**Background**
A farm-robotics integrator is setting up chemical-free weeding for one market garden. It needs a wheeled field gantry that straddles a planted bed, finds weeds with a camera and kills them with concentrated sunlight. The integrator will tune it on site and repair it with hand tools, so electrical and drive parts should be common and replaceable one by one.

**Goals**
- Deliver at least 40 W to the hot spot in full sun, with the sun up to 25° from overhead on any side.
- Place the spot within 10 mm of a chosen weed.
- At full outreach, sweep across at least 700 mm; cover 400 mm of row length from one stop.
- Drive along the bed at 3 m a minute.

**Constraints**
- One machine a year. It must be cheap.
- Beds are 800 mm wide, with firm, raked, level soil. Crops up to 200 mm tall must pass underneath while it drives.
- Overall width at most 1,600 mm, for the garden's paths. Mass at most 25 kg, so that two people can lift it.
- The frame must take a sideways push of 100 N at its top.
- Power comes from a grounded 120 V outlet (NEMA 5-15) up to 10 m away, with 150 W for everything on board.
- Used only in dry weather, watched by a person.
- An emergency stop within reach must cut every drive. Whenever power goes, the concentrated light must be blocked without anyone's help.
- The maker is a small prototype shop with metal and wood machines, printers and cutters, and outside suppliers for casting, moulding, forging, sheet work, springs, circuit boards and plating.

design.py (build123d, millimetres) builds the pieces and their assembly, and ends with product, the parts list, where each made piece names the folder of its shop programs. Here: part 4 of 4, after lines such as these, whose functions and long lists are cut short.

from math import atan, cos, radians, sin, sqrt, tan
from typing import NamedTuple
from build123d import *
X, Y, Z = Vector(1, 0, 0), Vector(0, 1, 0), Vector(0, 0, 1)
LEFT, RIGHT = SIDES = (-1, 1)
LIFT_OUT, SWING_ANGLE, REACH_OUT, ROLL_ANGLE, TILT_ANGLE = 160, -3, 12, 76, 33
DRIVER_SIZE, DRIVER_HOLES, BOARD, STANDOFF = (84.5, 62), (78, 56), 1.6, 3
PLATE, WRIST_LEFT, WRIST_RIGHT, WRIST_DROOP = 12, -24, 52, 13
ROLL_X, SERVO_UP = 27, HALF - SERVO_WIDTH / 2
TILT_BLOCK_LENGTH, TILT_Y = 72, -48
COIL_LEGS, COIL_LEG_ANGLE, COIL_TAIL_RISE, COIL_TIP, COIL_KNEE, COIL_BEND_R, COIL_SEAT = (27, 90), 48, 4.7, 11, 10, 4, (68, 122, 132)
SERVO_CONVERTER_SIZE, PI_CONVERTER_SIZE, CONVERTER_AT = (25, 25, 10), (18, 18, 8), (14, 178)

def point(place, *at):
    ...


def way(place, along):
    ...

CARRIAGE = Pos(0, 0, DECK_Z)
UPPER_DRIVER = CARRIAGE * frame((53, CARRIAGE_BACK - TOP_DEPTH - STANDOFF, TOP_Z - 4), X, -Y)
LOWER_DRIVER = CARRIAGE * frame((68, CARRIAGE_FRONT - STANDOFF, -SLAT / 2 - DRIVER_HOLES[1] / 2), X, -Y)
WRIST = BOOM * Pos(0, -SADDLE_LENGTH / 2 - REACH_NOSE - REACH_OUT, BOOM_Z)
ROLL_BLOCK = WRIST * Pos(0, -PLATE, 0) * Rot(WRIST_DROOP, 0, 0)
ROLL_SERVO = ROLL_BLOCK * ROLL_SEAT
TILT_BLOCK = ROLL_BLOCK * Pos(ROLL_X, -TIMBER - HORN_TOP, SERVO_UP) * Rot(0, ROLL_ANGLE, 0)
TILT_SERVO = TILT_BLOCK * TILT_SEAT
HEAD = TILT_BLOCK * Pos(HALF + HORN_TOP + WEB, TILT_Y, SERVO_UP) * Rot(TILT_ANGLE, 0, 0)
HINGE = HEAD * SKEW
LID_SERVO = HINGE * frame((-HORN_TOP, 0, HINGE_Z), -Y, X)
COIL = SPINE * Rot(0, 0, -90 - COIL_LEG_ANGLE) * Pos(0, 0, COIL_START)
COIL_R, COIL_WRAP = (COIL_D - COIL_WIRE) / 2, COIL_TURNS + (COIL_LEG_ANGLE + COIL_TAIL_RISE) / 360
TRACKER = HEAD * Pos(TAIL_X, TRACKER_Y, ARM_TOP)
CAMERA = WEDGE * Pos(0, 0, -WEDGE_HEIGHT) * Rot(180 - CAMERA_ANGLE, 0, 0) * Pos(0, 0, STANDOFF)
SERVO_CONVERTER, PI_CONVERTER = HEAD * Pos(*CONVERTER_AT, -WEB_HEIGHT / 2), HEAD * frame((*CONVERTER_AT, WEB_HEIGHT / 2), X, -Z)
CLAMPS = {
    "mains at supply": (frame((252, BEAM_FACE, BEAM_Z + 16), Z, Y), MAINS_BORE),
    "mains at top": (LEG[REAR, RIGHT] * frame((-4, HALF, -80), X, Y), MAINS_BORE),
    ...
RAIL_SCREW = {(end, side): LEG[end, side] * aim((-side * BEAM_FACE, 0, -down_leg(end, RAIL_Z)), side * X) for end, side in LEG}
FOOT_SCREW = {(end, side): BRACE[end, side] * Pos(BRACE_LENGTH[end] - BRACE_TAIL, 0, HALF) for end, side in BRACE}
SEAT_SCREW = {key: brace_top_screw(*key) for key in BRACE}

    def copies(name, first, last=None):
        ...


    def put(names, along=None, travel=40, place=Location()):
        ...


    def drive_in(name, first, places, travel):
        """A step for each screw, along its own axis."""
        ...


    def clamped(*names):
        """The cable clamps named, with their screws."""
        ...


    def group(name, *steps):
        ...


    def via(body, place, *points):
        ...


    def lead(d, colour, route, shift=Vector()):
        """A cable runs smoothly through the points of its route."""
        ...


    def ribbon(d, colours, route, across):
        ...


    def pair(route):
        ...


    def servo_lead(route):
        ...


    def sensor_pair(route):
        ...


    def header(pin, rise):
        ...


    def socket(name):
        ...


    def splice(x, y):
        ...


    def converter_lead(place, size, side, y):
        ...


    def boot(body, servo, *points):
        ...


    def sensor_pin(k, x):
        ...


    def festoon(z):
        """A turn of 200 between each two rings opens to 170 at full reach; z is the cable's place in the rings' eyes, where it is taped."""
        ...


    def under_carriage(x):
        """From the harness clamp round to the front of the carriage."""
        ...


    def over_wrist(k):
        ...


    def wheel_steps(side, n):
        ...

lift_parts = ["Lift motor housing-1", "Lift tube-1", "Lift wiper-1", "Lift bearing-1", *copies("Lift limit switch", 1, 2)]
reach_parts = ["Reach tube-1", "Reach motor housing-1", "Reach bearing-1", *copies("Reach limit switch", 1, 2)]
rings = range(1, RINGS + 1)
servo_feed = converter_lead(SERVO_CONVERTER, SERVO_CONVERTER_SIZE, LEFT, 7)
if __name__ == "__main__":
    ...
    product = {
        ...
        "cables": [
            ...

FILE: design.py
            *pair(servo_feed[::-1] + converter_lead(PI_CONVERTER, PI_CONVERTER_SIZE, LEFT, -5)),
            *pair(converter_lead(SERVO_CONVERTER, SERVO_CONVERTER_SIZE, LEFT, -7)[::-1] + splice(8, -4)),
            *pair(header(1, 14) + via("head", HEAD, (-14, 100, 60), (-24, 150, 28)) + converter_lead(PI_CONVERTER, PI_CONVERTER_SIZE, LEFT, 5)),
            lead(1.4, "blue", header(7, 18) + over_wrist(-1) + festoon(3) + under_carriage(-34) + via("carriage", CARRIAGE, (-42, -150, -24), (-52, -178, 4)) + socket("J4")),
            *ribbon(1.4, ("orange", "#d8342c", "yellow", "#1a9a7a", "brown"), header(15, 20) + over_wrist(0) + festoon(0) + under_carriage(0)
                    + via("carriage", LOWER_DRIVER, (-62, -12, 10), (-52, -12, 30), (-37, -12, 24), (-37, -12, BOARD + 8)), (1, 1, 1)),
            lead(2.5, "grey", header(18, 24) + over_wrist(1) + festoon(2) + under_carriage(14) + via("carriage", CARRIAGE, (19, -144, -18), (20, -146, 34))
                 + via("carriage", UPPER_DRIVER, (-37, -14, 36), (-37, -12, BOARD + 8))),
            *ribbon(1.4, ("white", "purple", "grey"), header(4, 26) + via("head", HEAD, (-20, 100, 72), (-34, 130, 30)) + splice(-8, -4), way(HEAD, Y)),
            *servo_lead(boot("rod", ROLL_SERVO) + via("rod", ROLL_BLOCK, (42, -14, SERVO_UP + 4), (41, -12.5, 20), (41, -12.5, 32), (58, -4, 34))
                        + via("head", HEAD, (-30, 128, 30)) + splice(0, 4)),
            *servo_lead(boot("wrist", TILT_SERVO) + via("wrist", TILT_BLOCK, (-4, TILT_Y - 15, SERVO_UP + 4), (-5, TILT_Y - 13, 28), (-12, -25, 52))
                        + via("head", HEAD, (-34, 96, 30)) + splice(-8, 4)),
            *servo_lead(boot("head", LID_SERVO, (-26, 0, -25)) + via("head", HEAD, (-16, 90, 20), (-22, 128, 8)) + splice(0, -4)),
            *sensor_pair(header(8, 20) + via("head", TRACKER, (8, -34, 52)) + sensor_pin(0, -3)[::-1]),
            *[wire for k in range(3) for wire in sensor_pair(
                sensor_pin(k, -3) + via("head", TRACKER * Rot(0, 0, 90 * k), (32, -12, 9), (37, 0, 9), (30, 12, 9)) + sensor_pin(k + 1, -3)[::-1])],
            *[lead(1.4, colour, sensor_pin(k, 1) + via("head", TRACKER, *round_vanes) + header(10 + k, 16)[::-1])
              for k, (colour, round_vanes) in enumerate((
                  ("orange", [(18, -28, 50)]),
                  ("white", [(40, 12, 26), (38, -20, 56)]),
                  ("#d8342c", [(-40, 12, 26), (-38, -20, 56)]),
                  ("yellow", [(-22, -28, 50)])))],
        ],
        # Each machine screw and set screw goes in with thread locker; each servo is centred before its horn goes on.
        "order": [
            put("Front beam-1"), put(copies("Apex block", 1, 2), Y), put("Rear beam-1", Y), put(copies("Apex screw", 1, 2), -Y, 110),
            put(["Front left leg-1", "Front right leg-1", "Rear left leg-1", "Rear right leg-1"], -Z), put(copies("Frame screw", 1, 4), Z, 80),
            put("Rail-1", X), put("Rail-2", -X), *drive_in("Frame screw", 5, RAIL_SCREW.values(), 80),
            put(["Front left brace-1", "Front right brace-1"], -Y, 60), put(["Rear left brace-1", "Rear right brace-1"], Y, 60),
            *drive_in("Frame screw", 9, FOOT_SCREW.values(), 80), *drive_in("Block screw", 1, SEAT_SCREW.values(), 70),
            *wheel_steps(LEFT, 1), *wheel_steps(RIGHT, 2),
            group("lift", put([*lift_parts, "Lift spindle-1", "Lift armature-1", "Lift rod-1"]), put("Upper packing-1", -Z, 450),
                  put("Lower packing-1", -Z, 450), put("Lift clamp-1", -Z, 450), put(copies("Neck screw", 1, 2), Z, 35),
                  put("Tube pinch nut-1", Y, 15), put("Tube pinch screw-1", -Y)),
            put("@lift", Z, 450), put(copies("Packing screw", 1, 3), Z, 50),
            put("Power supply-1", Z), put(copies("Supply washer", 1, 2), -Z, 10), put(copies("Supply screw", 1, 2), -Z, 50),
            put("Stop box-1", Y), put(copies("Bracket screw", 3, 4), Y, 50), put("Grommet-1", -X, 15), put("Grommet-2", X, 15), put(["Wire connector-1", "Mains plug-1"], Z),
            group("stop panel", put("Stop box lid-1"), put(["Stop switch-1", "Stop button-1"], Y), put("Switch ring-1", -Y, 35)),
            put("@stop panel", Y), put(copies("Box screw", 1, 4), Y, 15), put("Terminal cover-1", Z),
            group("pivot", put("Pivot block-1"), put(["Swing bearing outer-1", "Swing bearing inner-1"], Z), put("Swing pivot-1", -Z), put("Swing spacer-1", Z),
                  put(["Swing bearing outer-2", "Swing bearing inner-2"], Z), put("Swing washer-1", Z, 15), put("Swing screw-1", Z, 20)),
            group("boom", put("Top block-1"), put("@pivot", -Z), put([*reach_parts, "Reach spindle-1", "Reach armature-1", "Reach rod-1"], -Z),
                  put("Saddle-1", -Z), put(copies("Saddle screw", 1, 4), -Z)),
            group("carriage", put(copies("Side batten", 1, 2)), put(copies("Post", 1, 2), Z), put("Servo slat-2", -Z), put(copies("Block screw", 7, 8), -Z, 70),
                  put(["Servo-1", "Servo output-1"], -Y), put("Servo slat-1", -Y),  # the slats close round the servo, between its ears and its lead
                  put("Front slat-1", -Z), put([*copies("Block screw", 5, 6), *copies("Slat screw", 1, 4)], -Z, 70), put(copies("Short servo screw", 1, 4), Z, 15),
                  put(copies("Dowel", 1, 2), -Y, 60), put("Front batten-1", -Y),
                  put(copies("Slat screw", 5, 6), -Z, 30), put("Slide strip-1", Z), put(copies("Slat screw", 7, 11), Z, 30),
                  put("Swing arm-1", Z, 15), put(["Spline screw-1", "Drive pin-1"], Z, 15), put("@boom", Z), put(copies("Block screw", 9, 12), Z, 70),
                  put(copies("Board spacer", 1, 6), -Y, 10), put([*copies("Motor driver", 1, 2), "Junction board-1"], -Y, 20),
                  put([*copies("Board screw", 1, 4), *copies("Short board screw", 1, 2)], -Y, 20)),
            put("@carriage", -Z, 50), put("Rod pinch screw-1", Y, 150), put("Rod screw-1", Y, 70),
            *[put(f"Harness ring-{k}", -Y, 100, WRIST) for k in reversed(rings)],
            put("Rod plate-1", -Y, 25, WRIST), {**put("Wrist pin-1", -X, 45, WRIST), "aside": {"Rod plate-1": way(WRIST, Y) * 10}},
            put("Roll block-1", -Y, 20, WRIST), put(copies("Plate screw", 1, 3), Y, 35, WRIST),
            put(["Servo-2", "Servo output-2"], Z, 30, ROLL_BLOCK), put(copies("Long servo screw", 1, 4), Z, 20, ROLL_SERVO),
            {"put": ["Wrist tape-1"], "in_place": "wound"}, {"put": ["Wrist tie-1"], "in_place": "tied"},
            group("tilt block", put("Tilt block-1"), put("Servo horn-1", -Z, 20, ROLL_SERVO), put(copies("Long servo screw", 9, 12), -Z, 20, ROLL_SERVO)),
            put("@tilt block", Z, 20, ROLL_SERVO), put("Spline screw-2", Z, 85, ROLL_SERVO),
            put(["Servo-3", "Servo output-3"], Z, 30, TILT_BLOCK), put(copies("Long servo screw", 5, 8), Z, 20, TILT_SERVO),
            group("lid", put("Lid spine-1"), put("Spine doubler-1", X, 20, HINGE), put("Servo horn-3", -X, 20, HINGE),
                  put(copies("Short servo screw", 5, 8), -X, 15, HINGE), put("Cross rib-1", Z, 30, HINGE), put("Lid-1", -Z, 30, HINGE)),
            group("tracker", put("Tracker base-1"), put("Tracker vane-1", Z, 20, HEAD), put("Tracker vane-2", Z, 120, HEAD), put(copies("Light sensor", 1, 4), Z, 120, HEAD)),
            group("head", put("Arm web-1"), put(["Horn pad-1", "Servo splitter-1"], -X, 20, HEAD), put("Servo horn-2", -X, 20, HEAD), put(copies("Horn screw", 1, 4), -X, 20, HEAD),
                  put(["Top flange-1", "End flange-1"], Z, 20, HEAD), put(["Bottom flange-1", "End flange-2"], -Z, 20, HEAD), put("End plate-1", -Y, 20, HINGE),
                  put("Fresnel lens-1", Z, 20, HEAD), put(copies("Lens clip", 1, 2), Z, 20, HEAD),
                  put(["Servo-4", "Servo output-4"], Z, 30, HEAD), {"put": ["Cable tie-1", "Arm tie-1"], "in_place": "tied"},
                  put(["Servo converter-1", "Computer converter-1"], Y, 40, HEAD),
                  put("Computer case-1", Z, 30, HEAD), put("Computer-1", Z, 30, HEAD), put(copies("Module screw", 1, 4), Z, 30, HEAD), {"put": ["Arm tape-1"], "in_place": "wound"},
                  put("Camera wedge-1", -Z, 20, HEAD), put(copies("Camera spacer", 1, 4), Z, 10, CAMERA), put("Camera-1", Z, 20, CAMERA),
                  put(copies("Camera screw", 1, 4), Z, 15, CAMERA), {"put": ["Camera tape-1"], "in_place": "wound"},
                  {"put": ["Camera ribbon-1"], "in_place": "threaded"}, put("@tracker", Z, 40, HEAD)),
            put("@head", X, 8, HEAD), put("Spline screw-3", X, 25, HEAD),
            {"put": ["@lid"], "path": [way(HINGE, X) * 8, way(HINGE, Z) * 60]}, put("Spline screw-4", X, 20, HINGE),
            {**put("Lid spring-1", X, 20, HINGE), "turn": {"at": point(COIL, COIL_R, -COIL_LEGS[0], 0), "axis": way(HINGE, X), "angle": 4}},  # its leg drops in behind the keeper
            put("Spring arbor-1", X, 40, HINGE),
            *[put(copy, Z, 15, place) for name, (place, _) in CLAMPS.items() for copy in clamped(name)], {"put": copies("Tube tie", 1, 2), "in_place": "tied"},
        ],
        "show": [
            {"move": {"reach": 300, "lift": 60}, "seconds": 1.4},
            {"move": {"roll": 200}, "seconds": 1},
            {"move": {"wrist roll": -ROLL_ANGLE, "tilt": -TILT_ANGLE - WRIST_DROOP, "swing": -12}, "seconds": 1.5},
            {"move": {"wrist roll": 20 - ROLL_ANGLE, "tilt": -TILT_ANGLE, "swing": 12, "reach": 450, "lift": 155}, "seconds": 2},
            {"move": {"lid": 105}, "seconds": 0.8},
            {"move": {"reach": 430, "swing": 11}, "seconds": 0.8},
            {"move": {"lid": 0}, "seconds": 0.6},
            {"move": {"swing": 0, "wrist roll": 0, "tilt": 0}, "seconds": 1.4},
            {"move": {"reach": 0, "lift": 0}, "seconds": 1},
        ],
        "spec": {"grams": 18000, "volts": 120, "watts": 150},
    }
